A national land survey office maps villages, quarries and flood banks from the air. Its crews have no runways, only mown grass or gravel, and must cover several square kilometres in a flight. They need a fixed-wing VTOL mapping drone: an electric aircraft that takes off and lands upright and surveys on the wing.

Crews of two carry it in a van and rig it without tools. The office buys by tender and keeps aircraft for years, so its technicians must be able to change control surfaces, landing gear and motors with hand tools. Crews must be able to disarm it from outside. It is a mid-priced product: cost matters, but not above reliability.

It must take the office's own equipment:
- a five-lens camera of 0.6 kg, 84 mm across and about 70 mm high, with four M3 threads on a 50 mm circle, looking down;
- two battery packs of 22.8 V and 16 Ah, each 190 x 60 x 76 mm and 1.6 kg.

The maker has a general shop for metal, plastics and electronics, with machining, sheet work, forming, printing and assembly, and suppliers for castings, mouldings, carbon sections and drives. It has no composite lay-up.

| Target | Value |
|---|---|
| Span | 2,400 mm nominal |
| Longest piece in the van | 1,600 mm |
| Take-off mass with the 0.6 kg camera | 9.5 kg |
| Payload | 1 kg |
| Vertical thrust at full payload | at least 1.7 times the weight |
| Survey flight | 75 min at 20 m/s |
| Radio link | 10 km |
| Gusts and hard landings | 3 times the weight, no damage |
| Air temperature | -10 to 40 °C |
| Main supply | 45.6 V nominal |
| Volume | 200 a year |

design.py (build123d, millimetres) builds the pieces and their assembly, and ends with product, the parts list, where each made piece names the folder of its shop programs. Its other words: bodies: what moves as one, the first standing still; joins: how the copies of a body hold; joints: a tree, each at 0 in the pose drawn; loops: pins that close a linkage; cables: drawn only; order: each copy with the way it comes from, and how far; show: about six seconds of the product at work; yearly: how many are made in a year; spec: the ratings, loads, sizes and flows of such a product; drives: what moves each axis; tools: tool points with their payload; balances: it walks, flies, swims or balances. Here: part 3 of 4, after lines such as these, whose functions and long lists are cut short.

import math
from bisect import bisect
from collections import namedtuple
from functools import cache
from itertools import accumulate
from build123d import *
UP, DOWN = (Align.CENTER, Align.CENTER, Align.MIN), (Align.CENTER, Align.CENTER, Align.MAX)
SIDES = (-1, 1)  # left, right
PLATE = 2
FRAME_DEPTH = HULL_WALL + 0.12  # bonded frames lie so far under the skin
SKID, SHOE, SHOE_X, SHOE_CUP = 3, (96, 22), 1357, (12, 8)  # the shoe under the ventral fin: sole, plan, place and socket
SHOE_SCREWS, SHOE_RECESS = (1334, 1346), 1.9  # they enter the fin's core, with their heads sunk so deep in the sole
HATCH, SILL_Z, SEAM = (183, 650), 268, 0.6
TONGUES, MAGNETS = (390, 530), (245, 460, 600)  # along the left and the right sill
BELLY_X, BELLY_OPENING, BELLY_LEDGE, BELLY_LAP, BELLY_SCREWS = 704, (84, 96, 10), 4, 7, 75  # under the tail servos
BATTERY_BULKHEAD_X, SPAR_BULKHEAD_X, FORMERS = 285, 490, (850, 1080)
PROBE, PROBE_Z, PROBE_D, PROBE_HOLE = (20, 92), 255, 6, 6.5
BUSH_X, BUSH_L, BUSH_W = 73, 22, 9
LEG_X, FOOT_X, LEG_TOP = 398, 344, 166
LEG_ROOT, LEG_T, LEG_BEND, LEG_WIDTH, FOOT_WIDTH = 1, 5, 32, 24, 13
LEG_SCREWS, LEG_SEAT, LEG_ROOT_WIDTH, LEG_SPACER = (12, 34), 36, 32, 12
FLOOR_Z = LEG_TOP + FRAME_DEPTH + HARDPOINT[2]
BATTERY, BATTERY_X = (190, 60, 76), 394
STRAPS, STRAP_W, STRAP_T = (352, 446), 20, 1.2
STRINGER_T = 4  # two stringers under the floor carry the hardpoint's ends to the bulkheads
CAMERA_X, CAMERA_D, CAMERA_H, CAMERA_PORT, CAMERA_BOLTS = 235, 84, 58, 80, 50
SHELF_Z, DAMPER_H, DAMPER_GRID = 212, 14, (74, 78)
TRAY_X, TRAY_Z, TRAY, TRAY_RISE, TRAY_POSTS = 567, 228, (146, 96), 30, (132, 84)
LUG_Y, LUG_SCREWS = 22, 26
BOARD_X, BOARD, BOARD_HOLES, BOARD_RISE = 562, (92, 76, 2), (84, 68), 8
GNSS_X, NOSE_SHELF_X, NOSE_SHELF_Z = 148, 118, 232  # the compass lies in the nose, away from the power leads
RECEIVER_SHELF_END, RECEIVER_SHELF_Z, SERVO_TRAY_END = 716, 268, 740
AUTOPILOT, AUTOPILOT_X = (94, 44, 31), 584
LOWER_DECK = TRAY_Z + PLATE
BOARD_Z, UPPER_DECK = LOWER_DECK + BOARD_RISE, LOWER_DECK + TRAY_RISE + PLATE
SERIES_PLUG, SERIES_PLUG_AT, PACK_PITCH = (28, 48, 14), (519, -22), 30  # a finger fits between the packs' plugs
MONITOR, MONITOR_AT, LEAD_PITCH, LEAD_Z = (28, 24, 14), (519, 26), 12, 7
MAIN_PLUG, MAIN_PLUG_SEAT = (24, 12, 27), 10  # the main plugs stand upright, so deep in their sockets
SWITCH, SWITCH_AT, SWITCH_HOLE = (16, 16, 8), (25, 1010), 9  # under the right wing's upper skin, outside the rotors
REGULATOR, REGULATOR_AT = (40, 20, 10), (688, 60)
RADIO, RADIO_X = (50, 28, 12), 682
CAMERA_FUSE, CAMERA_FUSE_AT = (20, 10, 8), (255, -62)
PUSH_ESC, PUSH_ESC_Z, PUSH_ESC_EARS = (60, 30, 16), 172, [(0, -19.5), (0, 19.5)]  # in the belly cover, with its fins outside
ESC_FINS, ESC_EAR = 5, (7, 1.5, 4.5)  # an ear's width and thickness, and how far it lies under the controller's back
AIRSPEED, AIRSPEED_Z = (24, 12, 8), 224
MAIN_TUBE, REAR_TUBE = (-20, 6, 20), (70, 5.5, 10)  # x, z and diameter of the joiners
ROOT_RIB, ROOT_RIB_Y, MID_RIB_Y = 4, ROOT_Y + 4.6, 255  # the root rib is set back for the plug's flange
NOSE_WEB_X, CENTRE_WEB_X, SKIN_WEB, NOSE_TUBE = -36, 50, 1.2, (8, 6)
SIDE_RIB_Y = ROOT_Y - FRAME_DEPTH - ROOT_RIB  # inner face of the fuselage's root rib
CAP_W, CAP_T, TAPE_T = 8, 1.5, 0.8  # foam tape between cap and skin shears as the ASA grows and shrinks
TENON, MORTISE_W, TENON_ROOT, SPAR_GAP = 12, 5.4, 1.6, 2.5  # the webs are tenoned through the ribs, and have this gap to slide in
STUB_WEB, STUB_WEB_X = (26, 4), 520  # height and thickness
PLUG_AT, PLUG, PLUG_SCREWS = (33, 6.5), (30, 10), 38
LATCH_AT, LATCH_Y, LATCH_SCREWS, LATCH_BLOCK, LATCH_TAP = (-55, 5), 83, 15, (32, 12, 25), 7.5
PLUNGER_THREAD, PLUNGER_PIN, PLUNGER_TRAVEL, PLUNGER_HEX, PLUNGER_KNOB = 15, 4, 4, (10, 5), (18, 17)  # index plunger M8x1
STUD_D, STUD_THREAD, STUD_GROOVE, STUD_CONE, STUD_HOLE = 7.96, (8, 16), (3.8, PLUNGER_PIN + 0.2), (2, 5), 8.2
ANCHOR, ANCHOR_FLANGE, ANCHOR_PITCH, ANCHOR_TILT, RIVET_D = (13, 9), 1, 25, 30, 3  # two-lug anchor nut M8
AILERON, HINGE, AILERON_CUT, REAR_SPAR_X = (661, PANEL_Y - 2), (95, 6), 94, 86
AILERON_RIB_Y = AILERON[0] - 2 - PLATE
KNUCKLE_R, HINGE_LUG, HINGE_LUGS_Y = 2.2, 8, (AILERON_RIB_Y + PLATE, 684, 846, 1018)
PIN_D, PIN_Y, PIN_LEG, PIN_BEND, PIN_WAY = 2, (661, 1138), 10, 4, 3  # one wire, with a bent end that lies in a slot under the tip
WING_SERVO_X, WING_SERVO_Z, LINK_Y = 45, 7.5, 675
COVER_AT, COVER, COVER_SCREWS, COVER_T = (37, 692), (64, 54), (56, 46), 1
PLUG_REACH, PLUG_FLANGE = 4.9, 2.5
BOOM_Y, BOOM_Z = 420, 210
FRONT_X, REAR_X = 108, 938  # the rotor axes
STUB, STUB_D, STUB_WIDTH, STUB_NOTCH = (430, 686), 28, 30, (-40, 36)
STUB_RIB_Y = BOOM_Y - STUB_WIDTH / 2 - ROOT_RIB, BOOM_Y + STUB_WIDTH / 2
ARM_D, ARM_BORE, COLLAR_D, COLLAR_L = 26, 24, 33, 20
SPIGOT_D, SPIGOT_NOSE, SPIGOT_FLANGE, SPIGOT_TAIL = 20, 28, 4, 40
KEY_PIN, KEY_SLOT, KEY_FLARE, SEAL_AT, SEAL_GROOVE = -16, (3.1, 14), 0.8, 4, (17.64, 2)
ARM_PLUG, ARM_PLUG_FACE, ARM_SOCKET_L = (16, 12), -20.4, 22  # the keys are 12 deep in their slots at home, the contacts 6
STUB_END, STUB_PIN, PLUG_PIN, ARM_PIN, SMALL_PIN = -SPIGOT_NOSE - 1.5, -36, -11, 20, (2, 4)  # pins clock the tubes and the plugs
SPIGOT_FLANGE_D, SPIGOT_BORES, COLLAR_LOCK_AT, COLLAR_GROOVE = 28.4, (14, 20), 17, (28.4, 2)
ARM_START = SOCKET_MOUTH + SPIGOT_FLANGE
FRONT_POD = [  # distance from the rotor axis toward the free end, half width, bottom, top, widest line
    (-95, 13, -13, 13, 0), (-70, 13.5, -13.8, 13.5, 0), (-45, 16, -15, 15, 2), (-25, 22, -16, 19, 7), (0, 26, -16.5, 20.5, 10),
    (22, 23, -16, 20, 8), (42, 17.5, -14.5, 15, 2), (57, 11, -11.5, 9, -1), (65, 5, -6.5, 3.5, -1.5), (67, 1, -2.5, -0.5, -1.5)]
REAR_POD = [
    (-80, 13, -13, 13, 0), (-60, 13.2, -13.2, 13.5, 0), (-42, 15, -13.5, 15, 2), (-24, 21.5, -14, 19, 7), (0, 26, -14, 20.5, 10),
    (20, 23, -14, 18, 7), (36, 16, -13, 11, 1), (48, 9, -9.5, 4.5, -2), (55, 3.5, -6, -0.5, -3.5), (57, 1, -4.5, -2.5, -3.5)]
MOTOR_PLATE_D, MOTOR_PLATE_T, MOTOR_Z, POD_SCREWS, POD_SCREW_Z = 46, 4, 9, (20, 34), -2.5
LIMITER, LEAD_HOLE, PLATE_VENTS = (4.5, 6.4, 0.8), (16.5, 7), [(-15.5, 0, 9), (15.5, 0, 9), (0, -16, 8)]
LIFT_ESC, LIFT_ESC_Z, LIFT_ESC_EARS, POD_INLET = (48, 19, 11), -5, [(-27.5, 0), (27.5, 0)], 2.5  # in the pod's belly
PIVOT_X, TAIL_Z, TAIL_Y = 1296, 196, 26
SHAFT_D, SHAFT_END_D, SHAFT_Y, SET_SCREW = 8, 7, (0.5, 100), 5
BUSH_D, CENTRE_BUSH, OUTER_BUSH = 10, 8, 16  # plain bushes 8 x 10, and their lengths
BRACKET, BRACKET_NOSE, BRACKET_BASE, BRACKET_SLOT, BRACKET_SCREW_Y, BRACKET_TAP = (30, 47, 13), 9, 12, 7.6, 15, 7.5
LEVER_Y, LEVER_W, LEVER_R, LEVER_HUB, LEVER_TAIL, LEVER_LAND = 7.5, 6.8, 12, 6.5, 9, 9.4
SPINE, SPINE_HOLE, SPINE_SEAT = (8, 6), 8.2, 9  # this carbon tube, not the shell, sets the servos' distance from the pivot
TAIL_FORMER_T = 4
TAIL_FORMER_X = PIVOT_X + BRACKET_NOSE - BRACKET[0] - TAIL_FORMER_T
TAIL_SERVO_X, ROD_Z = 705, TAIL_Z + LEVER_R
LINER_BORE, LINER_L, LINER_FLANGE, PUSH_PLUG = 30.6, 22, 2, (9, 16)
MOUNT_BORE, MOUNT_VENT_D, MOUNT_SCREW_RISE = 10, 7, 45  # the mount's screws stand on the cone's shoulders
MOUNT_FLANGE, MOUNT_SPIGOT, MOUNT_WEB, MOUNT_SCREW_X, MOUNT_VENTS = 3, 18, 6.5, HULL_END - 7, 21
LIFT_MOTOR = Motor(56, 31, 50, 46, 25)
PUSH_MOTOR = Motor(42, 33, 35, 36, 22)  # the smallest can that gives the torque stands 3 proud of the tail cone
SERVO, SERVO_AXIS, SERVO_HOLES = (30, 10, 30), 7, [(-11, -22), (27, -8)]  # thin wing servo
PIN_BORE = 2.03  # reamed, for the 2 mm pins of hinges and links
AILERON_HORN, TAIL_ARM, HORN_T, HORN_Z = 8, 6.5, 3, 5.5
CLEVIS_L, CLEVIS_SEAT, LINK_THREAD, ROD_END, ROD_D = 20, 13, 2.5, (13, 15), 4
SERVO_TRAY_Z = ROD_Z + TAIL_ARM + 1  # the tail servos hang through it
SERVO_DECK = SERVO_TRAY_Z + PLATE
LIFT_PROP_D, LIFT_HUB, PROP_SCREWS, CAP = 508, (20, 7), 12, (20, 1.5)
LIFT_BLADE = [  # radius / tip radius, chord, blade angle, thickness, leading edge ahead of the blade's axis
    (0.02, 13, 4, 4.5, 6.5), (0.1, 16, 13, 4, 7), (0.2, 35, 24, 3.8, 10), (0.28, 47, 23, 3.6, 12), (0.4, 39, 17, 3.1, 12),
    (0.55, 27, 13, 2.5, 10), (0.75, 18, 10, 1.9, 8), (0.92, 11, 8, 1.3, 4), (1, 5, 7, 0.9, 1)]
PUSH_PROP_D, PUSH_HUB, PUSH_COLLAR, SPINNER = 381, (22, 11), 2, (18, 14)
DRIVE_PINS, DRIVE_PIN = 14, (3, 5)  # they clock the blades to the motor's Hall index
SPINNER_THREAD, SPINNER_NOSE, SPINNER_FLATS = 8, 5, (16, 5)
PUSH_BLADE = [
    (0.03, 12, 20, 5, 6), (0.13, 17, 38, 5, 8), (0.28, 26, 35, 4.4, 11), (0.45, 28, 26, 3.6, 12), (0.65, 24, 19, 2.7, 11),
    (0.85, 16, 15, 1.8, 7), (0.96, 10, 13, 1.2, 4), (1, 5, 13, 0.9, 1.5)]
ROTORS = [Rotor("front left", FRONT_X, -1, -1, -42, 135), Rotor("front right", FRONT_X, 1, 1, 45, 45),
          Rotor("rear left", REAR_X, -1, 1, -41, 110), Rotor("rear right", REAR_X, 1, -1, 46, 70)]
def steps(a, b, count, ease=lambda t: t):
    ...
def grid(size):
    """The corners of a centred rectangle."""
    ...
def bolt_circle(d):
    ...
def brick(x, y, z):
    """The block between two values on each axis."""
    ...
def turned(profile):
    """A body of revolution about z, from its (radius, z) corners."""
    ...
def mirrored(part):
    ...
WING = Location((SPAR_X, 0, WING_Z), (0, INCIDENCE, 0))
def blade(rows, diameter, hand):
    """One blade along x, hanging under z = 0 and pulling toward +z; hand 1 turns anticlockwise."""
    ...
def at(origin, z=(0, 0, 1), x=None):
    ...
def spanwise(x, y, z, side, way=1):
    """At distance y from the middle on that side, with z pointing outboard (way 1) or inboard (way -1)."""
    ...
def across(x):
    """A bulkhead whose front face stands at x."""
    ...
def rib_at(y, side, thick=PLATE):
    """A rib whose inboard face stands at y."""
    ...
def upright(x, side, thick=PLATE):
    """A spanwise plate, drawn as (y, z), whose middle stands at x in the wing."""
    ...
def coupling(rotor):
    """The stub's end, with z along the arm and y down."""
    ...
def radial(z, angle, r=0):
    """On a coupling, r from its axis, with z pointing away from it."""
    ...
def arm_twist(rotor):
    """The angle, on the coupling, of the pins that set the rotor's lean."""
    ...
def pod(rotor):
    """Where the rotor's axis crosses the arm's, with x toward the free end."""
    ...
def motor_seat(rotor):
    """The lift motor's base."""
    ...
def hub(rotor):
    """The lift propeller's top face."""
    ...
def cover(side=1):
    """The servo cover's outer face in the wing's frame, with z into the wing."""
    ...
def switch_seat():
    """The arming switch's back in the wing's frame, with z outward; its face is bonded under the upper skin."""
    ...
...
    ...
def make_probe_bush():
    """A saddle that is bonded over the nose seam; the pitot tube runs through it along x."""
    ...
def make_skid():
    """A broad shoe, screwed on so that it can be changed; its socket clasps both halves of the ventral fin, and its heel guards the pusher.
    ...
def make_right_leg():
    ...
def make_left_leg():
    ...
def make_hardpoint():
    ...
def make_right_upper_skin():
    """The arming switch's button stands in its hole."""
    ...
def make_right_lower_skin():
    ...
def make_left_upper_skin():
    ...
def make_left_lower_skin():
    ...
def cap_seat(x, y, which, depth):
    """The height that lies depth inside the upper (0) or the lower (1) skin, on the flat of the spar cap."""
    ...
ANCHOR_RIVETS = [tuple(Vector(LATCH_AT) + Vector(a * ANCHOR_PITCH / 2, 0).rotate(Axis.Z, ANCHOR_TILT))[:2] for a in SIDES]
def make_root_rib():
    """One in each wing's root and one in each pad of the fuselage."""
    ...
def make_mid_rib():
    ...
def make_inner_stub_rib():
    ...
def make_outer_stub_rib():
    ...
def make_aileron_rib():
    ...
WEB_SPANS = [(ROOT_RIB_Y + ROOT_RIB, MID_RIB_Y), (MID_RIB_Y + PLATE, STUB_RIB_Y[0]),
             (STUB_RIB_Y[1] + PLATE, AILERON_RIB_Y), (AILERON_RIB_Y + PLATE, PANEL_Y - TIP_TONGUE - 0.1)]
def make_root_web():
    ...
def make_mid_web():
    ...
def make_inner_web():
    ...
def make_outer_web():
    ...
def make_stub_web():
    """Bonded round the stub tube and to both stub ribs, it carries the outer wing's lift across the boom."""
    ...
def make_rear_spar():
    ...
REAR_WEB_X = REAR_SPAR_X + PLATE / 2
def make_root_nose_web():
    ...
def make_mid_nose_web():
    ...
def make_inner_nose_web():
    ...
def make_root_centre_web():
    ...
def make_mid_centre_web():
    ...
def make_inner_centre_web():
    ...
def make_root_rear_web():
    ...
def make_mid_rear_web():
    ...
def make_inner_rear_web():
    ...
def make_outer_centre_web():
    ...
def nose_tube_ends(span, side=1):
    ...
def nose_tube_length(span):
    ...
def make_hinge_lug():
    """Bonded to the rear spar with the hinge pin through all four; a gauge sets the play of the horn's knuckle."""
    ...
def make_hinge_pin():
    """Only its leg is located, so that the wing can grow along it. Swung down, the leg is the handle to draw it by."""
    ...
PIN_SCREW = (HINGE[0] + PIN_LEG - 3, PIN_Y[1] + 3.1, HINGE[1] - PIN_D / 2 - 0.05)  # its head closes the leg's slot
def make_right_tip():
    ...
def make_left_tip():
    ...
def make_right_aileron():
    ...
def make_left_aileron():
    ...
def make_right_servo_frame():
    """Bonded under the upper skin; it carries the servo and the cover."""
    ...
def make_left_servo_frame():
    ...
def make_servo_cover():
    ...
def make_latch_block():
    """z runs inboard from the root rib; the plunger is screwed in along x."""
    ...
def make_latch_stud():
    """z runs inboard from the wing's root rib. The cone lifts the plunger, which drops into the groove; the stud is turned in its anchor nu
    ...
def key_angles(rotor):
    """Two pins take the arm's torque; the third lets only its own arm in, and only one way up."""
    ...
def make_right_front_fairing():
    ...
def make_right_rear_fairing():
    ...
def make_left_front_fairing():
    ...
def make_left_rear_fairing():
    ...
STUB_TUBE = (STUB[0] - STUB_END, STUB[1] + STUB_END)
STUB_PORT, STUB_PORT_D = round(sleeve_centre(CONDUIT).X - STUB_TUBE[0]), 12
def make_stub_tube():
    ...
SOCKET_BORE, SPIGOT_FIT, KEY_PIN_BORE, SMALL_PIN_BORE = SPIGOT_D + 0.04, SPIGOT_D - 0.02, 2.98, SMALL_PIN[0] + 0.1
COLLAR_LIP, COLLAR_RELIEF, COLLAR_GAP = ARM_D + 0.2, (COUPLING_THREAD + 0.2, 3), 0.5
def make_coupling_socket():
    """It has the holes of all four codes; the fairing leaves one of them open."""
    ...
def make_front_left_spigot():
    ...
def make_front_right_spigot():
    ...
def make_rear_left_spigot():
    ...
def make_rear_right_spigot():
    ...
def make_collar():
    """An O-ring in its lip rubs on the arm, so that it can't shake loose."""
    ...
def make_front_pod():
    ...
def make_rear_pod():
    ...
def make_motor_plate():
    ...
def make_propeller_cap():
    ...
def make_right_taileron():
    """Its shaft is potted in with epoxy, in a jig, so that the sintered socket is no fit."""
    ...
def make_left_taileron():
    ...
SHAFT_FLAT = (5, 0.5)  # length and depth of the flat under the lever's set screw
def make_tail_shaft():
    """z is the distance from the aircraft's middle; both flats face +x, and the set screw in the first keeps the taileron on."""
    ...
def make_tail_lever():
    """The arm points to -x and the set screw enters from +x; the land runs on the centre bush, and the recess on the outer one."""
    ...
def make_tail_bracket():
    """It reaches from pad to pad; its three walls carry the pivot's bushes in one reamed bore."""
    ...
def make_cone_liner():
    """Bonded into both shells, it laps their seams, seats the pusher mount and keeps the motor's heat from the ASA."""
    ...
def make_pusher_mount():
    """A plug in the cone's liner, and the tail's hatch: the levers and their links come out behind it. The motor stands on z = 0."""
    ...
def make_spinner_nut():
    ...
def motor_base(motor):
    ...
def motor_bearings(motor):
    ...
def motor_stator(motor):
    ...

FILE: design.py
def motor_bell(motor):
    """The turning can with its fourteen magnets, spokes and shaft."""
    r, gap, top = motor.d / 2, motor.stator / 2 + 0.3, motor.height
    with BuildPart() as bell:
        add(turned([(0, 0.5), (2.49, 0.5), (2.49, top - 4), (7, top - 4), (9, top - 2.5), (r - 1.2, top - 5.2), (r - 1.2, 5.5), (r, 5.5), (r, top - 4), (10, top), (0, top)]))
        with BuildSketch(Plane.XY.offset(6.5)), PolarLocations((gap + r - 0.8) / 2, 14):
            Rectangle(r - 0.8 - gap, gap * 0.3)
        extrude(amount=top - 13)
        with BuildSketch(Plane.XY.offset(top - 6)), PolarLocations((gap + 10) / 2, 6, 30):
            RectangleRounded((gap - 10) * 0.6, gap * 0.25, 1)
        extrude(amount=8, mode=Mode.SUBTRACT)
    return bell.part

def make_lift_base():
    return motor_base(LIFT_MOTOR)


def make_lift_stator():
    return motor_stator(LIFT_MOTOR)


def make_lift_bell():
    with BuildPart() as bell:
        add(motor_bell(LIFT_MOTOR))
        with Locations((0, 0, LIFT_MOTOR.height)):
            Cylinder(2, 5, align=UP)
            with Locations((-PROP_SCREWS / 2, 0), (PROP_SCREWS / 2, 0)):
                Cylinder(1.5, 4, align=DOWN, mode=Mode.SUBTRACT)
    return bell.part


def make_pusher_base():
    return motor_base(PUSH_MOTOR)


def make_pusher_stator():
    return motor_stator(PUSH_MOTOR)


PUSH_STUD = PUSH_HUB[1] + SPINNER_THREAD - 1


def make_pusher_bell():
    with BuildPart() as bell:
        add(motor_bell(PUSH_MOTOR))
        with Locations((0, 0, PUSH_MOTOR.height)):
            Cylinder(9, PUSH_COLLAR, align=UP)
            Cylinder(3, PUSH_COLLAR + PUSH_STUD, align=UP)  # M6
            with Locations((-DRIVE_PINS / 2, 0), (DRIVE_PINS / 2, 0)):
                add(dowel(DRIVE_PIN[0], PUSH_COLLAR + DRIVE_PIN[1]))
    return bell.part


@cache
def tube(outside, bore, length):
    with BuildPart() as length_of_tube:
        Cylinder(outside / 2, length, align=UP)
        Hole(bore / 2)
    return length_of_tube.part


def make_motor_bearing():
    return tube(11, 5, 5)


def propeller(rows, diameter, hand, boss, holes):
    one = blade(rows, diameter, hand)
    with BuildPart() as screw:
        Cylinder(boss[0] / 2, boss[1], align=DOWN, rotation=(0, 0, 90))
        with PolarLocations(0, 2):
            add(one)
        for x, d in holes:
            with Locations((x, 0)):
                Cylinder(d / 2, 40, mode=Mode.SUBTRACT)
    return screw.part


LIFT_HUB_HOLES = [(0, 4.05), (-PROP_SCREWS / 2, 3.2), (PROP_SCREWS / 2, 3.2)]


def make_cw_propeller():
    return propeller(LIFT_BLADE, LIFT_PROP_D, -1, LIFT_HUB, LIFT_HUB_HOLES)


def make_ccw_propeller():
    return propeller(LIFT_BLADE, LIFT_PROP_D, 1, LIFT_HUB, LIFT_HUB_HOLES)


def make_pusher_propeller():
    return propeller(PUSH_BLADE, PUSH_PROP_D, -1, PUSH_HUB, [(0, 6.1), *((a * DRIVE_PINS / 2, DRIVE_PIN[0] + 0.1) for a in SIDES)])


def make_servo_case():
    """The output's axis is z, the top face z = 0; the flat lugs lie on y = 0."""
    length, thick, height = SERVO
    with BuildPart() as case:
        add(brick((-SERVO_AXIS, length - SERVO_AXIS), (-thick / 2, thick / 2), (-height, 0)))
        chamfer(case.edges().filter_by(Axis.Z), 0.8)
        with BuildSketch(Plane.XZ), Locations(*SERVO_HOLES):
            RectangleRounded(10, 6, 2.5)
            Circle(1.15, mode=Mode.SUBTRACT)
        extrude(amount=1, both=True)
        Cylinder(2.52, 6, align=DOWN, mode=Mode.SUBTRACT)
    return case.part


def servo_arm(radius):
    """The splined output with its arm, which points to +x."""
    with BuildPart() as arm:
        with Locations((0, 0, -5.9)):
            Cylinder(2.5, 5.9 + HORN_Z, align=UP)
        with BuildSketch(Plane.XY.offset(HORN_Z)):
            Circle(3.4)
            SlotCenterPoint((radius / 2, 0), (radius, 0), 4.4)
            with Locations((radius, 0)):
                Circle(PIN_BORE / 2, mode=Mode.SUBTRACT)
        extrude(amount=HORN_T / 2, both=True)
    return arm.part


def make_clevis():
    """The pin's axis is z, and the rod leaves along +x."""
    with BuildPart() as clevis:
        with BuildSketch():
            Circle(2.1)
            Rectangle(11, 4.2, align=(Align.MIN, Align.CENTER))
            Circle(0.99, mode=Mode.SUBTRACT)  # tight on the pin
        extrude(amount=3, both=True)
        add(brick((-3, 9), (-3, 3), (-HORN_T / 2 - 0.1, HORN_T / 2 + 0.1)), mode=Mode.SUBTRACT)
        with Locations(at((CLEVIS_L, 0, 0), (-1, 0, 0))):
            Cylinder(2, CLEVIS_L - 10, align=UP)
            Cylinder(LINK_THREAD / 2, CLEVIS_L - 9, align=UP, mode=Mode.SUBTRACT)
    return clevis.part


WING_ROD = round(math.dist(HINGE, (WING_SERVO_X, WING_SERVO_Z)) - 2 * CLEVIS_SEAT)


def make_turnbuckle():
    """The aileron's pushrod; turning it sets the link's length."""
    with BuildPart() as rod:
        add(dowel(LINK_THREAD, WING_ROD))
        with BuildSketch(Plane.XY.offset(WING_ROD / 2)):
            RegularPolygon(1.5, 6, major_radius=False)
        extrude(amount=1.5, both=True)
    return rod.part


def make_rod_end():
    """A threaded stud whose shank is bonded into a tail pushrod."""
    with BuildPart() as stud:
        add(dowel(LINK_THREAD, ROD_END[0]))
        with Locations((0, 0, ROD_END[0])):
            Cylinder(0.93, ROD_END[1], align=UP)
    return stud.part


def pivot_bush(length):
    return tube(BUSH_D + 0.03, SHAFT_D + 0.03, length)


def make_limiter():
    """A flanged sleeve, grooved for the epoxy that bonds it into the pod; the motor plate is clamped to its end. Its flange lies under z = 0."""
    (body, flange, thick), length = LIMITER, MOTOR_Z - MOTOR_PLATE_T - POD_SCREW_Z
    with BuildPart() as limiter:
        Cylinder(body / 2, length, align=UP)
        Cylinder(flange / 2, thick, align=DOWN)
        Hole(1.6)
        with Locations((0, 0, length / 4), (0, 0, length * 3 / 5)):
            add(tube(flange, body - 0.4, 1), mode=Mode.SUBTRACT)
    return limiter.part


def arm_tube(length):
    """Its two pin holes lie in one line."""
    with BuildPart() as arm:
        add(tube(ARM_D, ARM_BORE, length))
        with Locations(radial(ARM_PIN, 0), radial(length - ARM_PIN, 0)):
            Cylinder(SMALL_PIN_BORE / 2, ARM_D, align=UP, mode=Mode.SUBTRACT)
    return arm.part


def spar_strip(which, depth, thick):
    """A flat strip that follows the upper (0) or the lower (1) skin, depth inside it; it bends and twists as it is laid."""
    corners = [(-CAP_W / 2, depth), (CAP_W / 2, depth), (CAP_W / 2, depth + thick), (-CAP_W / 2, depth + thick)]
    with BuildPart() as strip:
        add(Solid.make_loft([Wire.make_polygon([(x, y, cap_seat(x, y, which, under)) for x, under in corners])
                             for y in steps(ROOT_RIB_Y, WEB_SPANS[-1][1] - SPAR_GAP, 10)]))
    return strip.part


def make_anchor_nut():
    """A self-locking nut with two lugs for rivets."""
    barrel, height = ANCHOR
    with BuildPart() as nut:
        with BuildSketch():
            SlotCenterToCenter(ANCHOR_PITCH, 8)
            Circle(barrel / 2 + 1)
            with Locations((-ANCHOR_PITCH / 2, 0), (ANCHOR_PITCH / 2, 0)):
                Circle(RIVET_D / 2 + 0.05, mode=Mode.SUBTRACT)
        extrude(amount=ANCHOR_FLANGE)
        Cylinder(barrel / 2, height, align=UP)
        chamfer(nut.edges().group_by(Axis.Z)[-1], 1)
        Hole(STUD_THREAD[0] / 2)
    return nut.part


def root_connector(reach, pins):
    """A combination plug whose flange lies under z = 0 and whose face lies at z = reach."""
    with BuildPart() as plug:
        with BuildSketch():
            RectangleRounded(PLUG_SCREWS + 7, PLUG[1] + 2, 3)
            with Locations((-PLUG_SCREWS / 2, 0), (PLUG_SCREWS / 2, 0)):
                Circle(1.2, mode=Mode.SUBTRACT)
        extrude(amount=-PLUG_FLANGE)
        with BuildSketch(Plane.XY.offset(-7)):
            RectangleRounded(*PLUG, 3)
        extrude(amount=reach + 7)
        with BuildSketch(Plane.XY.offset(reach)):
            with Locations((-10, 0), (10, 0)):
                Circle(2.25)  # power
            with GridLocations(3, 3, 3, 3):
                Circle(0.5)  # two throttles, the servo's pulse and supply, and three for the arming switch
        extrude(amount=5 if pins else -5.5, mode=Mode.ADD if pins else Mode.SUBTRACT)
    return plug.part


def arm_contacts(z):
    """Both signal contacts lie on one side, so that the plug mates only one way."""
    with BuildSketch(Plane.XY.offset(z)) as contacts:
        with Locations((-4, 0), (4, 0)):
            Circle(1.75)
        with Locations((-1.5, 4.5), (1.5, 4.5)):
            Circle(0.5)
    return contacts.sketch


def make_arm_plug():
    """In the coupling's frame, as is its socket."""
    with BuildPart() as plug:
        with Locations((0, 0, ARM_PLUG_FACE)):
            Cylinder(ARM_PLUG[0] / 2, ARM_PLUG[1], align=UP)
        extrude(arm_contacts(ARM_PLUG_FACE), amount=-6)
        with Locations(radial(PLUG_PIN, -90, 5.8)):
            Cylinder(SMALL_PIN_BORE / 2, 4, align=UP, mode=Mode.SUBTRACT)
    return plug.part


ARM_SOCKET_BACK = ARM_PLUG_FACE - ARM_SOCKET_L


def make_arm_socket():
    """Its nose enters the spigot, and its flange stops on the stub tube."""
    nose, flange, body, face = ARM_PLUG[0] / 2 - 0.1, SPIGOT_D / 2 - 0.1, SPIGOT_D / 2 - 1.05, ARM_PLUG_FACE - 0.1
    with BuildPart() as socket:
        add(turned([(0, face), (nose - 0.6, face), (nose, face - 0.6), (nose, STUB_END + 1), (flange, STUB_END + 1), (flange, STUB_END), (body, STUB_END),
                    (body, ARM_SOCKET_BACK), (0, ARM_SOCKET_BACK)]))
        extrude(arm_contacts(face), amount=-6.5, mode=Mode.SUBTRACT)
        with Locations(radial(STUB_PIN, 90, 5.8)):
            Cylinder(1.55, 4, align=UP, mode=Mode.SUBTRACT)
    return socket.part


def make_plunger_body():
    with BuildPart() as body:
        Cylinder(4, PLUNGER_THREAD, align=DOWN)
        chamfer(body.edges().group_by(Axis.Z)[0], 0.6)
        with BuildSketch():
            RegularPolygon(PLUNGER_HEX[0] / 2, 6, major_radius=False)
        extrude(amount=PLUNGER_HEX[1])
        Hole(PLUNGER_PIN / 2 + 0.03)
    return body.part


def make_plunger_pin():
    r, tip, low, knob, high = PLUNGER_PIN / 2, -PLUNGER_THREAD - PLUNGER_TRAVEL, PLUNGER_HEX[1] + 0.3, PLUNGER_KNOB[0] / 2, PLUNGER_KNOB[1]
    with BuildPart() as pin:
        add(turned([(0, tip), (r - 0.3, tip), (r, tip + 0.3), (r, low), (0.6 * knob, low), (0.65 * knob, low + 0.3 * high), (knob, low + 0.6 * high),
                    (knob, low + 0.7 * high), (0.5 * knob, low + high), (0, low + high)]))
    return pin.part


def case(length, width, height, corner=2):
    """A boxed unit that stands on z = 0."""
    with BuildPart() as box:
        with BuildSketch():
            RectangleRounded(length, width, corner)
        extrude(amount=height)
        chamfer(box.edges().group_by(Axis.Z)[-1], min(corner, height / 4) / 2)
    return box.part


def finned_case(length, width, height):
    with BuildPart() as box:
        add(case(length, width, height))
        with Locations((0, 0, height)), GridLocations(1, width / 6, 1, 5):
            Box(length, width / 14, height / 2, mode=Mode.SUBTRACT)
    return box.part


def controller(size, ears):
    """A potted speed controller; its back is on z = 0 and its fins are at the top."""
    length, width, height = size
    with BuildPart() as box:
        add(case(*size))
        with Locations((0, 0, height)), GridLocations(1, width / 6, 1, 5):
            Box(length, width / 11, ESC_FINS, align=DOWN, mode=Mode.SUBTRACT)
        with BuildSketch(Plane.XY.offset(ESC_EAR[2])):
            SlotCenterPoint((0, 0), ears[1], ESC_EAR[0])
            with Locations(*ears):
                Circle(1.2, mode=Mode.SUBTRACT)
        extrude(amount=ESC_EAR[1])
    return box.part


def make_autopilot_sockets():
    """The contacts round the autopilot's carrier, with the servo rail."""
    with BuildPart() as row:
        with BuildSketch(Plane.XY.offset(3)):
            RectangleRounded(*AUTOPILOT[:2], 4)
            RectangleRounded(AUTOPILOT[0] - 3, AUTOPILOT[1] - 3, 2.5, mode=Mode.SUBTRACT)
        extrude(amount=10)
    return row.part


def make_autopilot():
    length, width, height = AUTOPILOT
    with BuildPart() as pilot:
        add(case(length, width, 16, 4))
        add(case(38, 38, height, 4))  # the damped sensor block
        with Locations((-34, 0, 16), (34, 0, 16)), GridLocations(7, 13, 3, 3):
            Box(4, 10, 8, mode=Mode.SUBTRACT)  # sockets
        add(make_autopilot_sockets(), mode=Mode.SUBTRACT)
    return pilot.part


def main_plug_outline(grip=0):
    """The corners of one end are cut off, so that it mates only one way."""
    with BuildSketch() as outline:
        Rectangle(MAIN_PLUG[0] - grip, MAIN_PLUG[1] - grip)
        chamfer(outline.vertices().group_by(Axis.X)[-1], 2.5)
    return outline.sketch


def socket_block(size, places):
    """A boxed unit with sockets for main plugs in its top, at these y."""
    with BuildPart() as block:
        add(case(*size))
        for y in places:
            extrude(Pos(0, y, size[2]) * main_plug_outline(0.03), amount=-MAIN_PLUG_SEAT, mode=Mode.SUBTRACT)  # tight, for the grip of the sprung contacts
    return block.part


def make_series_plug():
    """It joins the packs in series; its two output leads are soldered to the power monitor."""
    return socket_block(SERIES_PLUG, [a * PACK_PITCH / 2 for a in SIDES])


def make_power_monitor():
    """It lies in the main lead, and reads the packs' voltage and current; the board's lead plugs into it."""
    return socket_block(MONITOR, [0])


def make_main_plug():
    with BuildPart() as plug:
        extrude(main_plug_outline(), amount=MAIN_PLUG[2])
        chamfer(plug.edges().group_by(Axis.Z)[0], 0.5)
    return plug.part


def make_gnss():
    with BuildPart() as puck:
        Cylinder(24, 14, align=UP)
        fillet(puck.edges().group_by(Axis.Z)[-1], 6)
    return puck.part


def make_radio():
    with BuildPart() as radio:
        add(finned_case(*RADIO))
        with Locations(at((RADIO[0] / 2, -6, 5), (1, 0, 0))):
            Cylinder(3, 8, align=UP)
            with Locations((0, 0, 8)):
                Cylinder(4, 36, align=UP)  # aerial
    return radio.part


def make_arming_switch():
    with BuildPart() as switch:
        add(case(*SWITCH))
        Cylinder(SWITCH_HOLE / 2 - 0.5, SWITCH[2] + 3, align=UP)
    return switch.part


def make_pitot_tube():
    with BuildPart() as probe:
        Cylinder(PROBE_D / 2, PROBE[1] - PROBE[0], align=UP)
        fillet(probe.edges().group_by(Axis.Z)[0], 1.5)
        Cylinder(0.8, 20, align=UP, mode=Mode.SUBTRACT)
    return probe.part


def make_camera():
    """One nadir and four oblique lenses; it hangs from z = 0."""
    with BuildPart() as camera:
        Cylinder(CAMERA_D / 2, CAMERA_H, align=DOWN)
        chamfer(camera.edges().group_by(Axis.Z)[0], 14)
        with Locations((0, 0, -CAMERA_H)):
            Cylinder(9, 12)
            with PolarLocations(21, 4):
                Cylinder(7, 16, rotation=(0, -45, 0))
        with Locations(*bolt_circle(CAMERA_BOLTS)):
            Cylinder(1.5, 7, align=DOWN, mode=Mode.SUBTRACT)
    return camera.part


def make_damper():
    with BuildPart() as damper:
        add(turned([(0, 0), (5, 0), (5, 2), (6.5, 5), (6.5, DAMPER_H - 5), (5, DAMPER_H - 2), (5, DAMPER_H), (0, DAMPER_H)]))
        Cylinder(1.5, 5, align=UP, mode=Mode.SUBTRACT)
        with Locations((0, 0, DAMPER_H)):
            Cylinder(1.5, 5, align=DOWN, mode=Mode.SUBTRACT)
    return damper.part


def make_strap():
    """A hook-and-loop band round both packs and the floor."""
    width, height = 2 * BATTERY[1] + 1, BATTERY[2] + PLATE
    with BuildPart() as strap:
        with BuildSketch(Plane.YZ), Locations((0, height / 2)):
            RectangleRounded(width + 2 * STRAP_T, height + 2 * STRAP_T, STRAP_T + 0.5)
            RectangleRounded(width, height, 0.5, mode=Mode.SUBTRACT)
        extrude(amount=STRAP_W / 2, both=True)
    return strap.part


def standoff(length):
    with BuildPart() as post:
        with BuildSketch():
            RegularPolygon(2.75, 6, major_radius=False, rotation=30)
        extrude(amount=length)
        with Locations((0, 0, 0), at((0, 0, length), (0, 0, -1))):
            Cylinder(1.5, min(length / 2, 6), align=UP, mode=Mode.SUBTRACT)
    return post.part


# ================================================================ standard parts
HEADS = {("cap", 3): (5.5, 3), ("button", 3): (5.7, 1.65), ("button", 4): (7.6, 2.2),
         ("pan", 2.2): (4.2, 1.8), ("pan", 2.9): (5.5, 2.4), ("countersunk", 3): (6.7, 1.86)}  # diameter, height


@cache
def screw(kind, d, length):
    r, (head, high) = d / 2, HEADS[kind, d]
    tip = [(0, -length), (0.2 * r, -length), (r, 0.8 * d - length)] if kind == "pan" else [(0, -length), (0.76 * r, -length), (r, 0.12 * d - length)]
    top = {"cap": [(r, 0), (head / 2, 0), (head / 2, 0.9 * high), (0.45 * head, high)],
           "button": [(r, 0), (head / 2, 0), (head / 2, 0.15 * high), (0.45 * head, 0.4 * high), (0.33 * head, 0.8 * high), (0.2 * head, high)],
           "pan": [(r, 0), (head / 2, 0), (head / 2, 0.55 * high), (0.33 * head, high)],
           "countersunk": [(r, -high), (head / 2, 0)]}[kind]
    with BuildPart() as bolt:
        add(turned([*tip, *top, (0, top[-1][1])]))
        with BuildSketch(Plane.XY.offset(top[-1][1])):
            RegularPolygon(0.36 * d, 6)
        extrude(amount=-0.55 * high, mode=Mode.SUBTRACT)
    return bolt.part


def make_set_screw():
    with BuildPart() as grub:
        Cylinder(1.5, SET_SCREW, align=DOWN)
        chamfer(grub.edges().group_by(Axis.Z)[0], 0.36)
        with BuildSketch():
            RegularPolygon(0.75, 6, major_radius=False)
        extrude(amount=-1.6, mode=Mode.SUBTRACT)
    return grub.part


def rivet(d, grip):
    """As set, with its first head on z = 0."""
    head = [(0.88 * d, 0), (0.8 * d, 0.25 * d), (0.5 * d, 0.5 * d), (0, 0.6 * d)]
    with BuildPart() as pin:
        add(turned([*((r, -grip - z) for r, z in head[::-1]), (d / 2, -grip), (d / 2, 0), *head]))
    return pin.part


def make_link_nut():
    with BuildPart() as hexagon:
        with BuildSketch():
            RegularPolygon(2.5, 6, major_radius=False)
        extrude(amount=2)
        Hole(LINK_THREAD / 2)
    return hexagon.part


@cache
def dowel(d, length, edge=None):
    with BuildPart() as pin:
        Cylinder(d / 2, length, align=UP)
        chamfer(pin.edges().filter_by(GeomType.CIRCLE), edge or d / 10)
    return pin.part


def o_ring(bore, cord):
    with BuildPart() as seal:
        Torus((bore + cord) / 2, cord / 2)
    return seal.part


# ================================================================ assembly
JOINER_STOP = 2  # nylon, between the carbon joiner and the aluminium stub tube
REAR_FLOAT = 1.5  # the rear sleeve and its joiner end so far short of the stub's fairing, which comes closer as the ASA shrinks
JOINERS = [(MAIN_TUBE, BOOM_Y - STUB_WIDTH / 2 - JOINER_STOP - 0.5), (REAR_TUBE, BOOM_Y - STUB_WIDTH / 2 - REAR_FLOAT)]  # and how far each reaches
CENTRE_SLEEVE, WING_SLEEVE = 2 * (SIDE_RIB_Y + ROOT_RIB), BOOM_Y - STUB_WIDTH / 2 - ROOT_RIB_Y
REAR_SLEEVE = WING_SLEEVE - REAR_FLOAT
FRONT_ARM, REAR_ARM = STUB[0] - FRONT_X + FRONT_POD[0][0] - ARM_START, REAR_X - STUB[1] + REAR_POD[0][0] - ARM_START
TAIL_ROD = PIVOT_X - TAIL_SERVO_X - 2 * (CLEVIS_SEAT + ROD_END[0])
SPINE_X = HATCH[1] - 4
SPINE_L = TAIL_FORMER_X + TAIL_FORMER_T + SPINE_SEAT - SPINE_X
CAMERA_Z, PLATE_Z = SHELF_Z + PLATE + DAMPER_H, MOTOR_Z - MOTOR_PLATE_T
MAIN_PLUGS = [Vector(x, y, UPPER_DECK + MONITOR[2] - MAIN_PLUG_SEAT)  # of the left pack, the right pack and the board
              for x, y in (*((SERIES_PLUG_AT[0], SERIES_PLUG_AT[1] + a * PACK_PITCH / 2) for a in SIDES), MONITOR_AT)]
PUSH_PLUG_AT = PUSHER * under(*MOUNT_VENTS_AT[0], -MOUNT_FLANGE - MOUNT_SPIGOT)


def sleeve(joiner, length):
    return tube(sleeve_d(joiner), joiner[2] + 0.1, length)


def bush(hole, length):
    """A nylon liner that is bonded into a hole, where leads pass through metal."""
    return tube(hole - 0.1, hole - 1, length)


def nose_tubes(span):
    """The left and the right one of that bay."""
    return [WING * at(a, b - a) * tube(*NOSE_TUBE, nose_tube_length(span)) for a, b in (nose_tube_ends(span, s) for s in SIDES)]


def along_link(pin, x):
    """x from a link's pin, with z toward its other end."""
    return pin * at((x, 0, 0), (1, 0, 0), (0, 0, 1))


def copies_at(places, piece):
    return [place * piece for place in places]


if __name__ == "__main__":
    dampers = [(CAMERA_X + x, y) for x, y in grid(DAMPER_GRID)]
    posts = [(TRAY_X + x, y) for x, y in grid(TRAY_POSTS)]
    locked_ends = [wing_link(s)[1] for s in SIDES] + [tail_link(s)[0] for s in SIDES]  # right-hand threads, with the lock nuts
    free_ends = [wing_link(s)[0] for s in SIDES] + [tail_link(s)[1] for s in SIDES]
    sockets = [on_root(PLUG_AT, SIDE_RIB_Y, s) for s in SIDES]
    plugs = [on_root(PLUG_AT, ROOT_RIB_Y - PLUG_FLANGE, s, -1) for s in SIDES]
    couplings, pods, seats, hubs = ([frame(r) for r in ROTORS] for frame in (coupling, pod, motor_seat, hub))
    tail_lugs = [p for s in SIDES for p in servo_screws(tail_servo(s))]
    assembly = Compound(children=[
        # fuselage
        Pos() * make_right_shell(),  # Right shell-1
        Pos() * make_left_shell(),  # Left shell-1
        across(HATCH[0] - PLATE) * make_nose_bulkhead(),  # Nose bulkhead-1
        across(BATTERY_BULKHEAD_X) * make_battery_bulkhead(),  # Battery bulkhead-1
        across(SPAR_BULKHEAD_X) * make_spar_bulkhead(),  # Spar bulkhead-1
        across(HATCH[1]) * make_rear_bulkhead(),  # Rear bulkhead-1
        across(FORMERS[0]) * make_waist_former(),  # Waist former-1
        across(FORMERS[1]) * make_boom_former(),  # Boom former-1
        across(TAIL_FORMER_X) * make_tail_former(),  # Tail former-1
        Pos() * make_keel_core(),  # Keel core-1
        Pos(0, 0, SILL_Z - PLATE) * make_sill(),  # Sill-1
        Pos(0, 0, FLOOR_Z) * make_battery_floor(),  # Battery floor-1
        *[Plane.XZ.offset(-s * STRINGER_Y - STRINGER_T / 2).location * make_floor_stringer() for s in SIDES],  # Floor stringer
        Pos(0, 0, SHELF_Z) * make_camera_shelf(),  # Camera shelf-1
        Pos(0, 0, RECEIVER_SHELF_Z) * make_receiver_shelf(),  # Receiver shelf-1
        Pos(0, 0, NOSE_SHELF_Z) * make_nose_shelf(),  # Nose shelf-1
        Pos() * make_nose_back_strap(),  # Nose back strap-1
        Pos() * make_waist_back_strap(),  # Waist back strap-1
        Pos() * make_boom_back_strap(),  # Boom back strap-1
        Pos() * make_tail_back_strap(),  # Tail back strap-1
        Pos() * make_nose_belly_strap(),  # Nose belly strap-1
        Pos() * make_front_belly_strap(),  # Front belly strap-1
        Pos() * make_mid_belly_strap(),  # Mid belly strap-1
        Pos() * make_bay_belly_strap(),  # Bay belly strap-1
        Pos() * make_waist_belly_strap(),  # Waist belly strap-1
        Pos(0, 0, SERVO_TRAY_Z) * make_servo_tray(),  # Servo tray-1
        Pos(LEG_X, 0, LEG_TOP + FRAME_DEPTH) * make_hardpoint(),  # Hardpoint-1
        Pos(LEG_X, 0, 0) * make_left_leg(),  # Left leg-1
        Pos(LEG_X, 0, 0) * make_right_leg(),  # Right leg-1
        *[under(LEG_X, s * y, LEG_TOP - LEG_T) * screw("button", 4, 14) for s in SIDES for y in LEG_SCREWS],  # Leg screw
        *[Pos(LEG_X, s * y, LEG_TOP) * tube(LEG_SPACER, 4.3, FRAME_DEPTH) for s in SIDES for y in LEG_SCREWS],  # Leg spacer
        Pos(SHOE_X, 0, 0) * make_skid(),  # Skid-1
        *[under(x, 0, SHOE_RECESS) * screw("pan", 2.2, 9.5) for x in SHOE_SCREWS],  # Shoe screw
        Pos(BUSH_X, 0, PROBE_Z) * make_probe_bush(),  # Probe bush-1
        at((PROBE[0], 0, PROBE_Z), (1, 0, 0)) * make_pitot_tube(),  # Pitot tube-1
        # hatch and belly cover
        Pos() * make_hatch(),  # Hatch-1
        Pos(0, 0, SILL_Z) * make_hatch_frame(),  # Hatch frame-1
        *[Pos(x, -sill_edge(x), SILL_Z) * make_hatch_tongue() for x in TONGUES],  # Hatch tongue
        *[Pos(x, y, z) * dowel(8, PLATE, 0.2) for z in (SILL_Z - PLATE, SILL_Z) for x, y in on_right_sill(MAGNETS)],  # Magnet
        *[Pos(x, y, SILL_Z - PLATE) * dowel(3, 6) for x, y in on_right_sill(TONGUES)],  # Hatch pin
        Pos() * make_belly_frame(),  # Belly frame-1
        Pos() * make_belly_cover(),  # Belly cover-1
        *copies_at(belly_screws(), screw("pan", 2.2, 6.5)),  # Belly screw
        # wing roots
        *copies_at([rib_at(y, s, ROOT_RIB) for y in (ROOT_RIB_Y, SIDE_RIB_Y) for s in SIDES], make_root_rib()),  # Root rib
        on_root(MAIN_TUBE, -CENTRE_SLEEVE / 2, 1) * sleeve(MAIN_TUBE, CENTRE_SLEEVE),  # Main centre sleeve-1
        on_root(REAR_TUBE, -CENTRE_SLEEVE / 2, 1) * sleeve(REAR_TUBE, CENTRE_SLEEVE),  # Rear centre sleeve-1
        *[on_root(t, -reach, 1) * tube(t[2], t[2] - 2, 2 * reach) for t, reach in JOINERS[:1]],  # Main joiner
        *[on_root(t, -reach, 1) * tube(t[2], t[2] - 2, 2 * reach) for t, reach in JOINERS[1:]],  # Rear joiner
        *[on_root(LATCH_AT, SIDE_RIB_Y, s, -1) * make_latch_block() for s in SIDES],  # Latch block
        *[on_root(LATCH_AT, SIDE_RIB_Y + ROOT_RIB, s) * Pos(a * LATCH_SCREWS / 2, 0) * screw("button", 3, 10) for s in SIDES for a in SIDES],  # Latch screw
        *[latch(s) * make_plunger_body() for s in SIDES],  # Plunger
        *[latch(s) * make_plunger_pin() for s in SIDES],  # Plunger pin
        *[on_root(LATCH_AT, ROOT_RIB_Y, s, -1) * make_latch_stud() for s in SIDES],  # Latch stud
        *[on_root(LATCH_AT, ROOT_RIB_Y + ROOT_RIB, s) * Rot(0, 0, -s * ANCHOR_TILT) * make_anchor_nut() for s in SIDES],  # Stud nut
        *[on_root(p, ROOT_RIB_Y, s, -1) * rivet(RIVET_D, ROOT_RIB + ANCHOR_FLANGE) for s in SIDES for p in ANCHOR_RIVETS],  # Anchor rivet

        *copies_at(sockets, root_connector(PLUG_REACH, pins=False)),  # Root socket
        *copies_at(plugs, root_connector(ROOT_RIB_Y - PLUG_FLANGE - SIDE_RIB_Y - PLUG_REACH - 0.12, pins=True)),  # Root plug
        *[p * Pos(a * PLUG_SCREWS / 2, 0) * screw("pan", 2.2, 6.5) for p in plugs + [q * under(0, 0, -PLUG_FLANGE) for q in sockets] for a in SIDES],  # Connector screw
        # wings
        WING * make_left_upper_skin(),  # Left upper skin-1
        WING * make_right_upper_skin(),  # Right upper skin-1
        WING * make_left_lower_skin(),  # Left lower skin-1
        WING * make_right_lower_skin(),  # Right lower skin-1
        WING * make_left_tip(),  # Left tip-1
        WING * make_right_tip(),  # Right tip-1
        WING * make_left_aileron(),  # Left aileron-1
        WING * make_right_aileron(),  # Right aileron-1
        WING * make_left_servo_frame(),  # Left servo frame-1
        WING * make_right_servo_frame(),  # Right servo frame-1
        *[rib_at(MID_RIB_Y, s) * make_mid_rib() for s in SIDES],  # Mid rib
        *[rib_at(STUB_RIB_Y[0], s, ROOT_RIB) * make_inner_stub_rib() for s in SIDES],  # Inner stub rib
        *[rib_at(STUB_RIB_Y[1], s) * make_outer_stub_rib() for s in SIDES],  # Outer stub rib
        *[rib_at(AILERON_RIB_Y, s) * make_aileron_rib() for s in SIDES],  # Aileron rib
        *[on_root(MAIN_TUBE, ROOT_RIB_Y, s) * sleeve(MAIN_TUBE, WING_SLEEVE) for s in SIDES],  # Main sleeve
        *[on_root(REAR_TUBE, ROOT_RIB_Y, s) * sleeve(REAR_TUBE, REAR_SLEEVE) for s in SIDES],  # Rear sleeve
        *[on_root(MAIN_TUBE, ROOT_RIB_Y + WING_SLEEVE, s, -1) * dowel(MAIN_TUBE[2], JOINER_STOP, 0.3) for s in SIDES],  # Joiner stop
        WING * mirrored(spar_strip(0, TAPE_T, CAP_T)),  # Left upper spar cap-1
        WING * spar_strip(0, TAPE_T, CAP_T),  # Right upper spar cap-1
        WING * mirrored(spar_strip(1, TAPE_T, CAP_T)),  # Left lower spar cap-1
        WING * spar_strip(1, TAPE_T, CAP_T),  # Right lower spar cap-1
        WING * mirrored(spar_strip(0, 0, TAPE_T)),  # Left upper spar tape-1
        WING * spar_strip(0, 0, TAPE_T),  # Right upper spar tape-1
        WING * mirrored(spar_strip(1, 0, TAPE_T)),  # Left lower spar tape-1
        WING * spar_strip(1, 0, TAPE_T),  # Right lower spar tape-1
        *[upright(0, s) * make_root_web() for s in SIDES],  # Root web
        *[upright(0, s) * make_mid_web() for s in SIDES],  # Mid web
        *[upright(0, s) * make_inner_web() for s in SIDES],  # Inner web
        *[upright(0, s) * make_outer_web() for s in SIDES],  # Outer web
        *[across(STUB_WEB_X) * Pos(s * BOOM_Y, BOOM_Z) * make_stub_web() for s in SIDES],  # Stub web
        *[upright(REAR_WEB_X, s) * make_rear_spar() for s in SIDES],  # Rear spar
        *[upright(NOSE_WEB_X, s, SKIN_WEB) * make_root_nose_web() for s in SIDES],  # Root nose web
        *[upright(NOSE_WEB_X, s, SKIN_WEB) * make_mid_nose_web() for s in SIDES],  # Mid nose web
        *[upright(NOSE_WEB_X, s, SKIN_WEB) * make_inner_nose_web() for s in SIDES],  # Inner nose web
        *[upright(CENTRE_WEB_X, s, SKIN_WEB) * make_root_centre_web() for s in SIDES],  # Root centre web
        *[upright(CENTRE_WEB_X, s, SKIN_WEB) * make_mid_centre_web() for s in SIDES],  # Mid centre web
        *[upright(CENTRE_WEB_X, s, SKIN_WEB) * make_inner_centre_web() for s in SIDES],  # Inner centre web
        *[upright(CENTRE_WEB_X, s, SKIN_WEB) * make_outer_centre_web() for s in SIDES],  # Outer centre web
        *[upright(REAR_WEB_X, s, SKIN_WEB) * make_root_rear_web() for s in SIDES],  # Root rear web
        *[upright(REAR_WEB_X, s, SKIN_WEB) * make_mid_rear_web() for s in SIDES],  # Mid rear web
        *[upright(REAR_WEB_X, s, SKIN_WEB) * make_inner_rear_web() for s in SIDES],  # Inner rear web
        *nose_tubes(WEB_SPANS[0]),  # Root nose tube
        *nose_tubes(WEB_SPANS[1]),  # Mid nose tube
        *nose_tubes(WEB_SPANS[2]),  # Inner nose tube
        *nose_tubes(WEB_SPANS[3]),  # Outer nose tube
        *[WING * Pos(0, s * (y + HINGE_LUG / 2), 0) * make_hinge_lug() for s in SIDES for y in HINGE_LUGS_Y],  # Hinge lug
        *[on_root(HINGE, PIN_Y[0], s) * make_hinge_pin() for s in SIDES],  # Hinge pin
        *[WING * under(PIN_SCREW[0], s * PIN_SCREW[1], PIN_SCREW[2]) * screw("pan", 2.9, 6.5) for s in SIDES],  # Hinge screw
        *[WING * cover(s) * make_servo_cover() for s in SIDES],  # Servo cover
        *[WING * cover(s) * under(x, y, 0) * screw("pan", 2.2, 6.5) for s in SIDES for x, y in grid(COVER_SCREWS)],  # Cover screw
        # servos and links
        *copies_at([wing_servo(s) for s in SIDES], make_servo_case()),  # Aileron servo
        *[wing_servo(s) * Rot(0, 0, 90 * s) * servo_arm(AILERON_HORN) for s in SIDES],  # Aileron servo arm
        *[wing_servo(s) * at((x, s, z), (0, s, 0)) * screw("pan", 2.2, 6.5) for s in SIDES for x, z in SERVO_HOLES],  # Aileron servo screw
        *copies_at([tail_servo(s) for s in SIDES], make_servo_case()),  # Tail servo
        *[tail_servo(s) * Rot(0, 0, 90 * s) * servo_arm(TAIL_ARM) for s in SIDES],  # Tail servo arm
        *[under(p.X, p.Y, p.Z - 1) * screw("pan", 2.2, 6.5) for p in tail_lugs],  # Tail servo screw
        Pos(TAIL_SERVO_X, 0, 0) * make_servo_carrier(),  # Servo carrier-1
        at((SPINE_X, 0, TAIL_Z), (1, 0, 0)) * tube(*SPINE, SPINE_L),  # Tail spine-1
        *copies_at(locked_ends, make_clevis()),  # Clevis
        *copies_at(free_ends, make_clevis()),  # Left-hand clevis
        *[p * Pos(0, 0, -3) * dowel(2, 6) for p in locked_ends + free_ends],  # Clevis pin
        *[along_link(p, CLEVIS_L) * make_link_nut() for p in locked_ends],  # Link nut
        *[along_link(p, CLEVIS_SEAT) * make_turnbuckle() for p in locked_ends[:2]],  # Aileron pushrod
        *[along_link(p, CLEVIS_SEAT) * make_rod_end() for p in locked_ends[2:]],  # Rod end
        *[along_link(p, CLEVIS_SEAT) * make_rod_end() for p in free_ends[2:]],  # Left-hand rod end
        *[along_link(p, CLEVIS_SEAT + ROD_END[0]) * tube(ROD_D, 2, TAIL_ROD) for p in locked_ends[2:]],  # Tail pushrod
        # stubs and couplings
        *[at((STUB_TUBE[0], s * BOOM_Y, BOOM_Z), (1, 0, 0), (0, 1, 0)) * make_stub_tube() for s in SIDES],  # Stub tube
        *[spanwise(STUB_TUBE[0] + STUB_PORT, BOOM_Y + way * (SPIGOT_D / 2 - 3.5), BOOM_Z, s, way) * bush(STUB_PORT_D, 4) for s in SIDES for way in SIDES],  # Stub bush
        WING * make_left_front_fairing(),  # Left front fairing-1
        WING * make_right_front_fairing(),  # Right front fairing-1
        WING * make_left_rear_fairing(),  # Left rear fairing-1
        WING * make_right_rear_fairing(),  # Right rear fairing-1
        *copies_at(couplings, make_coupling_socket()),  # Coupling socket
        *[coupling(r) * radial(KEY_PIN, a, ARM_PLUG[0] / 2 + 0.2) * dowel(3, 6) for r in ROTORS for a in key_angles(r)],  # Key pin
        *[c * radial(STUB_PIN, 90, STUB_D / 2 - 8) * dowel(3, 8) for c in couplings],  # Stub pin
        *copies_at(couplings, make_arm_socket()),  # Arm socket
        couplings[0] * make_front_left_spigot(),  # Front left spigot-1
        couplings[1] * make_front_right_spigot(),  # Front right spigot-1
        couplings[2] * make_rear_left_spigot(),  # Rear left spigot-1
        couplings[3] * make_rear_right_spigot(),  # Rear right spigot-1
        *copies_at(couplings, make_arm_plug()),  # Arm plug
        *[c * radial(PLUG_PIN, -90, SPIGOT_D / 2 - 0.1 - SMALL_PIN[1]) * dowel(*SMALL_PIN) for c in couplings],  # Plug pin
        *[c * Pos(0, 0, SEAL_AT) * o_ring(17.6, 1.5) for c in couplings],  # Spigot seal
        *copies_at(couplings, make_collar()),  # Collar
        *[c * Pos(0, 0, COLLAR_LOCK_AT) * o_ring(ARM_D, 1.5) for c in couplings],  # Collar lock
        *[c * Pos(0, 0, COLLAR_GAP + COLLAR_L + 1.25) * o_ring(25, 2.5) for c in couplings[:2]],  # Collar ring
        # arms and lift drives
        *[coupling(r) * Location((0, 0, ARM_START), arm_twist(r)) * arm_tube(FRONT_ARM) for r in ROTORS[:2]],  # Front arm
        *[coupling(r) * Location((0, 0, ARM_START), arm_twist(r)) * arm_tube(REAR_ARM) for r in ROTORS[2:]],  # Rear arm
        *[coupling(r) * radial(ARM_START + z, arm_twist(r), ARM_D / 2 - SMALL_PIN[1]) * dowel(*SMALL_PIN) for r in ROTORS for z in (ARM_PIN, (FRONT_ARM if r.x == FRONT_X else REAR_ARM) - ARM_PIN)],  # Arm pin
        *copies_at(pods[:2], make_front_pod()),  # Front pod
        *copies_at(pods[2:], make_rear_pod()),  # Rear pod
        *[p * Pos(0, 0, PLATE_Z) * make_motor_plate() for p in pods],  # Motor plate
        *[p * Pos(0, LEAD_HOLE[0], PLATE_Z) * bush(LEAD_HOLE[1], MOTOR_PLATE_T) for p in pods],  # Lead bush
        *[p * Pos(x, y, POD_SCREW_Z) * make_limiter() for p in pods for x, y in grid(POD_SCREWS)],  # Pod sleeve
        *[p * under(x, y, POD_SCREW_Z - LIMITER[2]) * screw("button", 3, 12) for p in pods for x, y in grid(POD_SCREWS)],  # Pod screw
        *[p * under(x, y, PLATE_Z) * screw("countersunk", 3, 8) for p in pods for x, y in bolt_circle(LIFT_MOTOR.bolts)],  # Motor screw
        *[p * under(0, 0, LIFT_ESC_Z) * controller(LIFT_ESC, LIFT_ESC_EARS) for p in pods],  # Lift controller
        *[p * under(x, y, LIFT_ESC_Z - ESC_EAR[2] - ESC_EAR[1]) * screw("pan", 2.2, 6.5) for p in pods for x, y in LIFT_ESC_EARS],  # Lift controller screw
        *copies_at(seats, make_lift_base()),  # Lift motor base
        *copies_at(seats, make_lift_stator()),  # Lift stator
        *[m * Pos(0, 0, z) * make_motor_bearing() for m in seats for z in motor_bearings(LIFT_MOTOR)],  # Lift bearing
        *copies_at([motor_seat(r) * Rot(0, 0, r.angle) for r in ROTORS], make_lift_bell()),  # Lift bell
        *copies_at([hub(r) for r in ROTORS if r.hand < 0], make_cw_propeller()),  # CW propeller
        *copies_at([hub(r) for r in ROTORS if r.hand > 0], make_ccw_propeller()),  # CCW propeller
        *copies_at(hubs, make_propeller_cap()),  # Propeller cap
        *[h * Pos(a * PROP_SCREWS / 2, 0, CAP[1]) * screw("button", 3, 12) for h in hubs for a in SIDES],  # Propeller screw
        # tail
        Pos(PIVOT_X, 0, TAIL_Z) * make_tail_bracket(),  # Tail bracket-1
        *[at((TAIL_FORMER_X, s * BRACKET_SCREW_Y, TAIL_Z), (-1, 0, 0)) * screw("button", 3, 10) for s in SIDES],  # Bracket screw
        tail_pivot(1, -CENTRE_BUSH / 2) * pivot_bush(CENTRE_BUSH),  # Centre bush-1
        *[tail_pivot(s, TAIL_Y - OUTER_BUSH) * pivot_bush(OUTER_BUSH) for s in SIDES],  # Outer bush
        *[tail_pivot(s) * make_tail_shaft() for s in SIDES],  # Tail shaft
        *[tail_pivot(s, LEVER_Y) * make_tail_lever() for s in SIDES],  # Tail lever
        *[under(PIVOT_X, s * LEVER_Y, TAIL_Z - SHAFT_D / 2 + SHAFT_FLAT[1] - SET_SCREW) * make_set_screw() for s in SIDES],  # Lever set screw
        *[tail_pivot(s, TAIL_Y + 0.05) * tube(12, SHAFT_D + 0.2, 0.7) for s in SIDES],  # Tail washer
        Pos(PIVOT_X, 0, TAIL_Z) * make_left_taileron(),  # Left taileron-1
        Pos(PIVOT_X, 0, TAIL_Z) * make_right_taileron(),  # Right taileron-1
        # pusher
        PUSHER * Pos(0, 0, -MOUNT_FLANGE - LINER_FLANGE) * make_cone_liner(),  # Cone liner-1
        PUSH_PLUG_AT * dowel(*PUSH_PLUG, 0.4),  # Pusher socket-1
        PUSHER * make_pusher_mount(),  # Pusher mount-1
        PUSHER * under(*MOUNT_VENTS_AT[0], 0) * bush(MOUNT_VENT_D, MOUNT_FLANGE + MOUNT_SPIGOT),  # Pusher lead bush-1
        *[cone_screw(s) * Pos(0, 0, 0.05) * screw("button", 3, 8) for s in SIDES],  # Mount screw
        *[PUSHER * under(x, y, -MOUNT_WEB) * screw("cap", 3, 10) for x, y in bolt_circle(PUSH_MOTOR.bolts)],  # Pusher screw
        PUSHER * make_pusher_base(),  # Pusher motor base-1
        PUSHER * make_pusher_stator(),  # Pusher stator-1
        *[PUSHER * Pos(0, 0, z) * make_motor_bearing() for z in motor_bearings(PUSH_MOTOR)],  # Pusher bearing
        PUSH_HUB_AT * under(0, 0, PUSH_MOTOR.height + PUSH_COLLAR) * make_pusher_bell(),  # Pusher bell-1
        PUSH_HUB_AT * make_pusher_propeller(),  # Pusher propeller-1
        PUSH_HUB_AT * under(0, 0, -PUSH_HUB[1]) * make_spinner_nut(),  # Spinner nut-1
        under(BELLY_X, 0, PUSH_ESC_Z) * controller(PUSH_ESC, PUSH_ESC_EARS),  # Pusher controller-1
        *[Pos(BELLY_X + x, y, PUSH_ESC_Z - ESC_EAR[2]) * screw("pan", 2.2, 6.5) for x, y in PUSH_ESC_EARS],  # Pusher controller screw
        # avionics
        *[Pos(sleeve_centre(MAIN_TUBE) + (0, s * LUG_Y, 0)) * make_front_lug() for s in SIDES],  # Front lug
        *[Pos(sleeve_centre(REAR_TUBE) + (0, s * LUG_Y, 0)) * make_rear_lug() for s in SIDES],  # Rear lug
        Pos(TRAY_X, 0, TRAY_Z) * make_lower_tray(),  # Lower tray-1
        *[Pos(x, y, LOWER_DECK) * screw("pan", 2.9, 9.5) for x, y in lug_screws()],  # Lug screw
        *[Pos(x, y, LOWER_DECK) * standoff(BOARD_RISE) for x, y in board_posts()],  # Board standoff
        *[Pos(x, y, LOWER_DECK) * standoff(TRAY_RISE) for x, y in posts],  # Tray standoff
        *[under(x, y, TRAY_Z) * screw("button", 3, 5) for x, y in board_posts() + posts],  # Standoff screw
        Pos(BOARD_X, 0, BOARD_Z) * make_distribution_board(),  # Distribution board-1
        *[Pos(x, y, BOARD_Z + BOARD[2]) * screw("button", 3, 5) for x, y in board_posts()],  # Board screw
        Pos(TRAY_X, 0, UPPER_DECK - PLATE) * make_upper_tray(),  # Upper tray-1
        *[Pos(x, y, UPPER_DECK) * screw("button", 3, 6) for x, y in posts],  # Tray screw
        Pos(AUTOPILOT_X, 0, UPPER_DECK) * make_autopilot(),  # Autopilot-1
        Pos(AUTOPILOT_X, 0, UPPER_DECK) * make_autopilot_sockets(),  # Autopilot sockets-1
        Pos(*SERIES_PLUG_AT, UPPER_DECK) * make_series_plug(),  # Series plug-1
        Pos(*MONITOR_AT, UPPER_DECK) * Rot(0, 0, 180) * make_power_monitor(),  # Power monitor-1
        *copies_at([Location(p, (0, 0, angle)) for p, angle in zip(MAIN_PLUGS, (0, 0, 180))], make_main_plug()),  # Main plug
        WING * switch_seat() * make_arming_switch(),  # Arming switch-1
        Pos(REGULATOR_AT[0], -REGULATOR_AT[1], SERVO_DECK) * finned_case(*REGULATOR),  # Servo regulator-1
        Pos(*REGULATOR_AT, SERVO_DECK) * finned_case(*REGULATOR),  # Avionics regulator-1
        Pos(RADIO_X, 0, RECEIVER_SHELF_Z + PLATE) * make_radio(),  # Radio-1
        Pos(GNSS_X, 0, NOSE_SHELF_Z + PLATE) * make_gnss(),  # Satellite receiver-1
        Pos(*CAMERA_FUSE_AT, SHELF_Z + PLATE) * case(*CAMERA_FUSE),  # Camera fuse-1
        at((HATCH[0] - PLATE, 0, AIRSPEED_Z), (-1, 0, 0), (0, 1, 0)) * case(*AIRSPEED),  # Airspeed sensor-1
        # batteries and camera
        *[Pos(BATTERY_X, s * (BATTERY[1] + 1) / 2, FLOOR_Z + PLATE) * case(*BATTERY, 3) for s in SIDES],  # Battery
        *[Pos(x, 0, FLOOR_Z) * make_strap() for x in STRAPS],  # Battery strap
        *[Pos(x, y, SHELF_Z + PLATE) * make_damper() for x, y in dampers],  # Damper
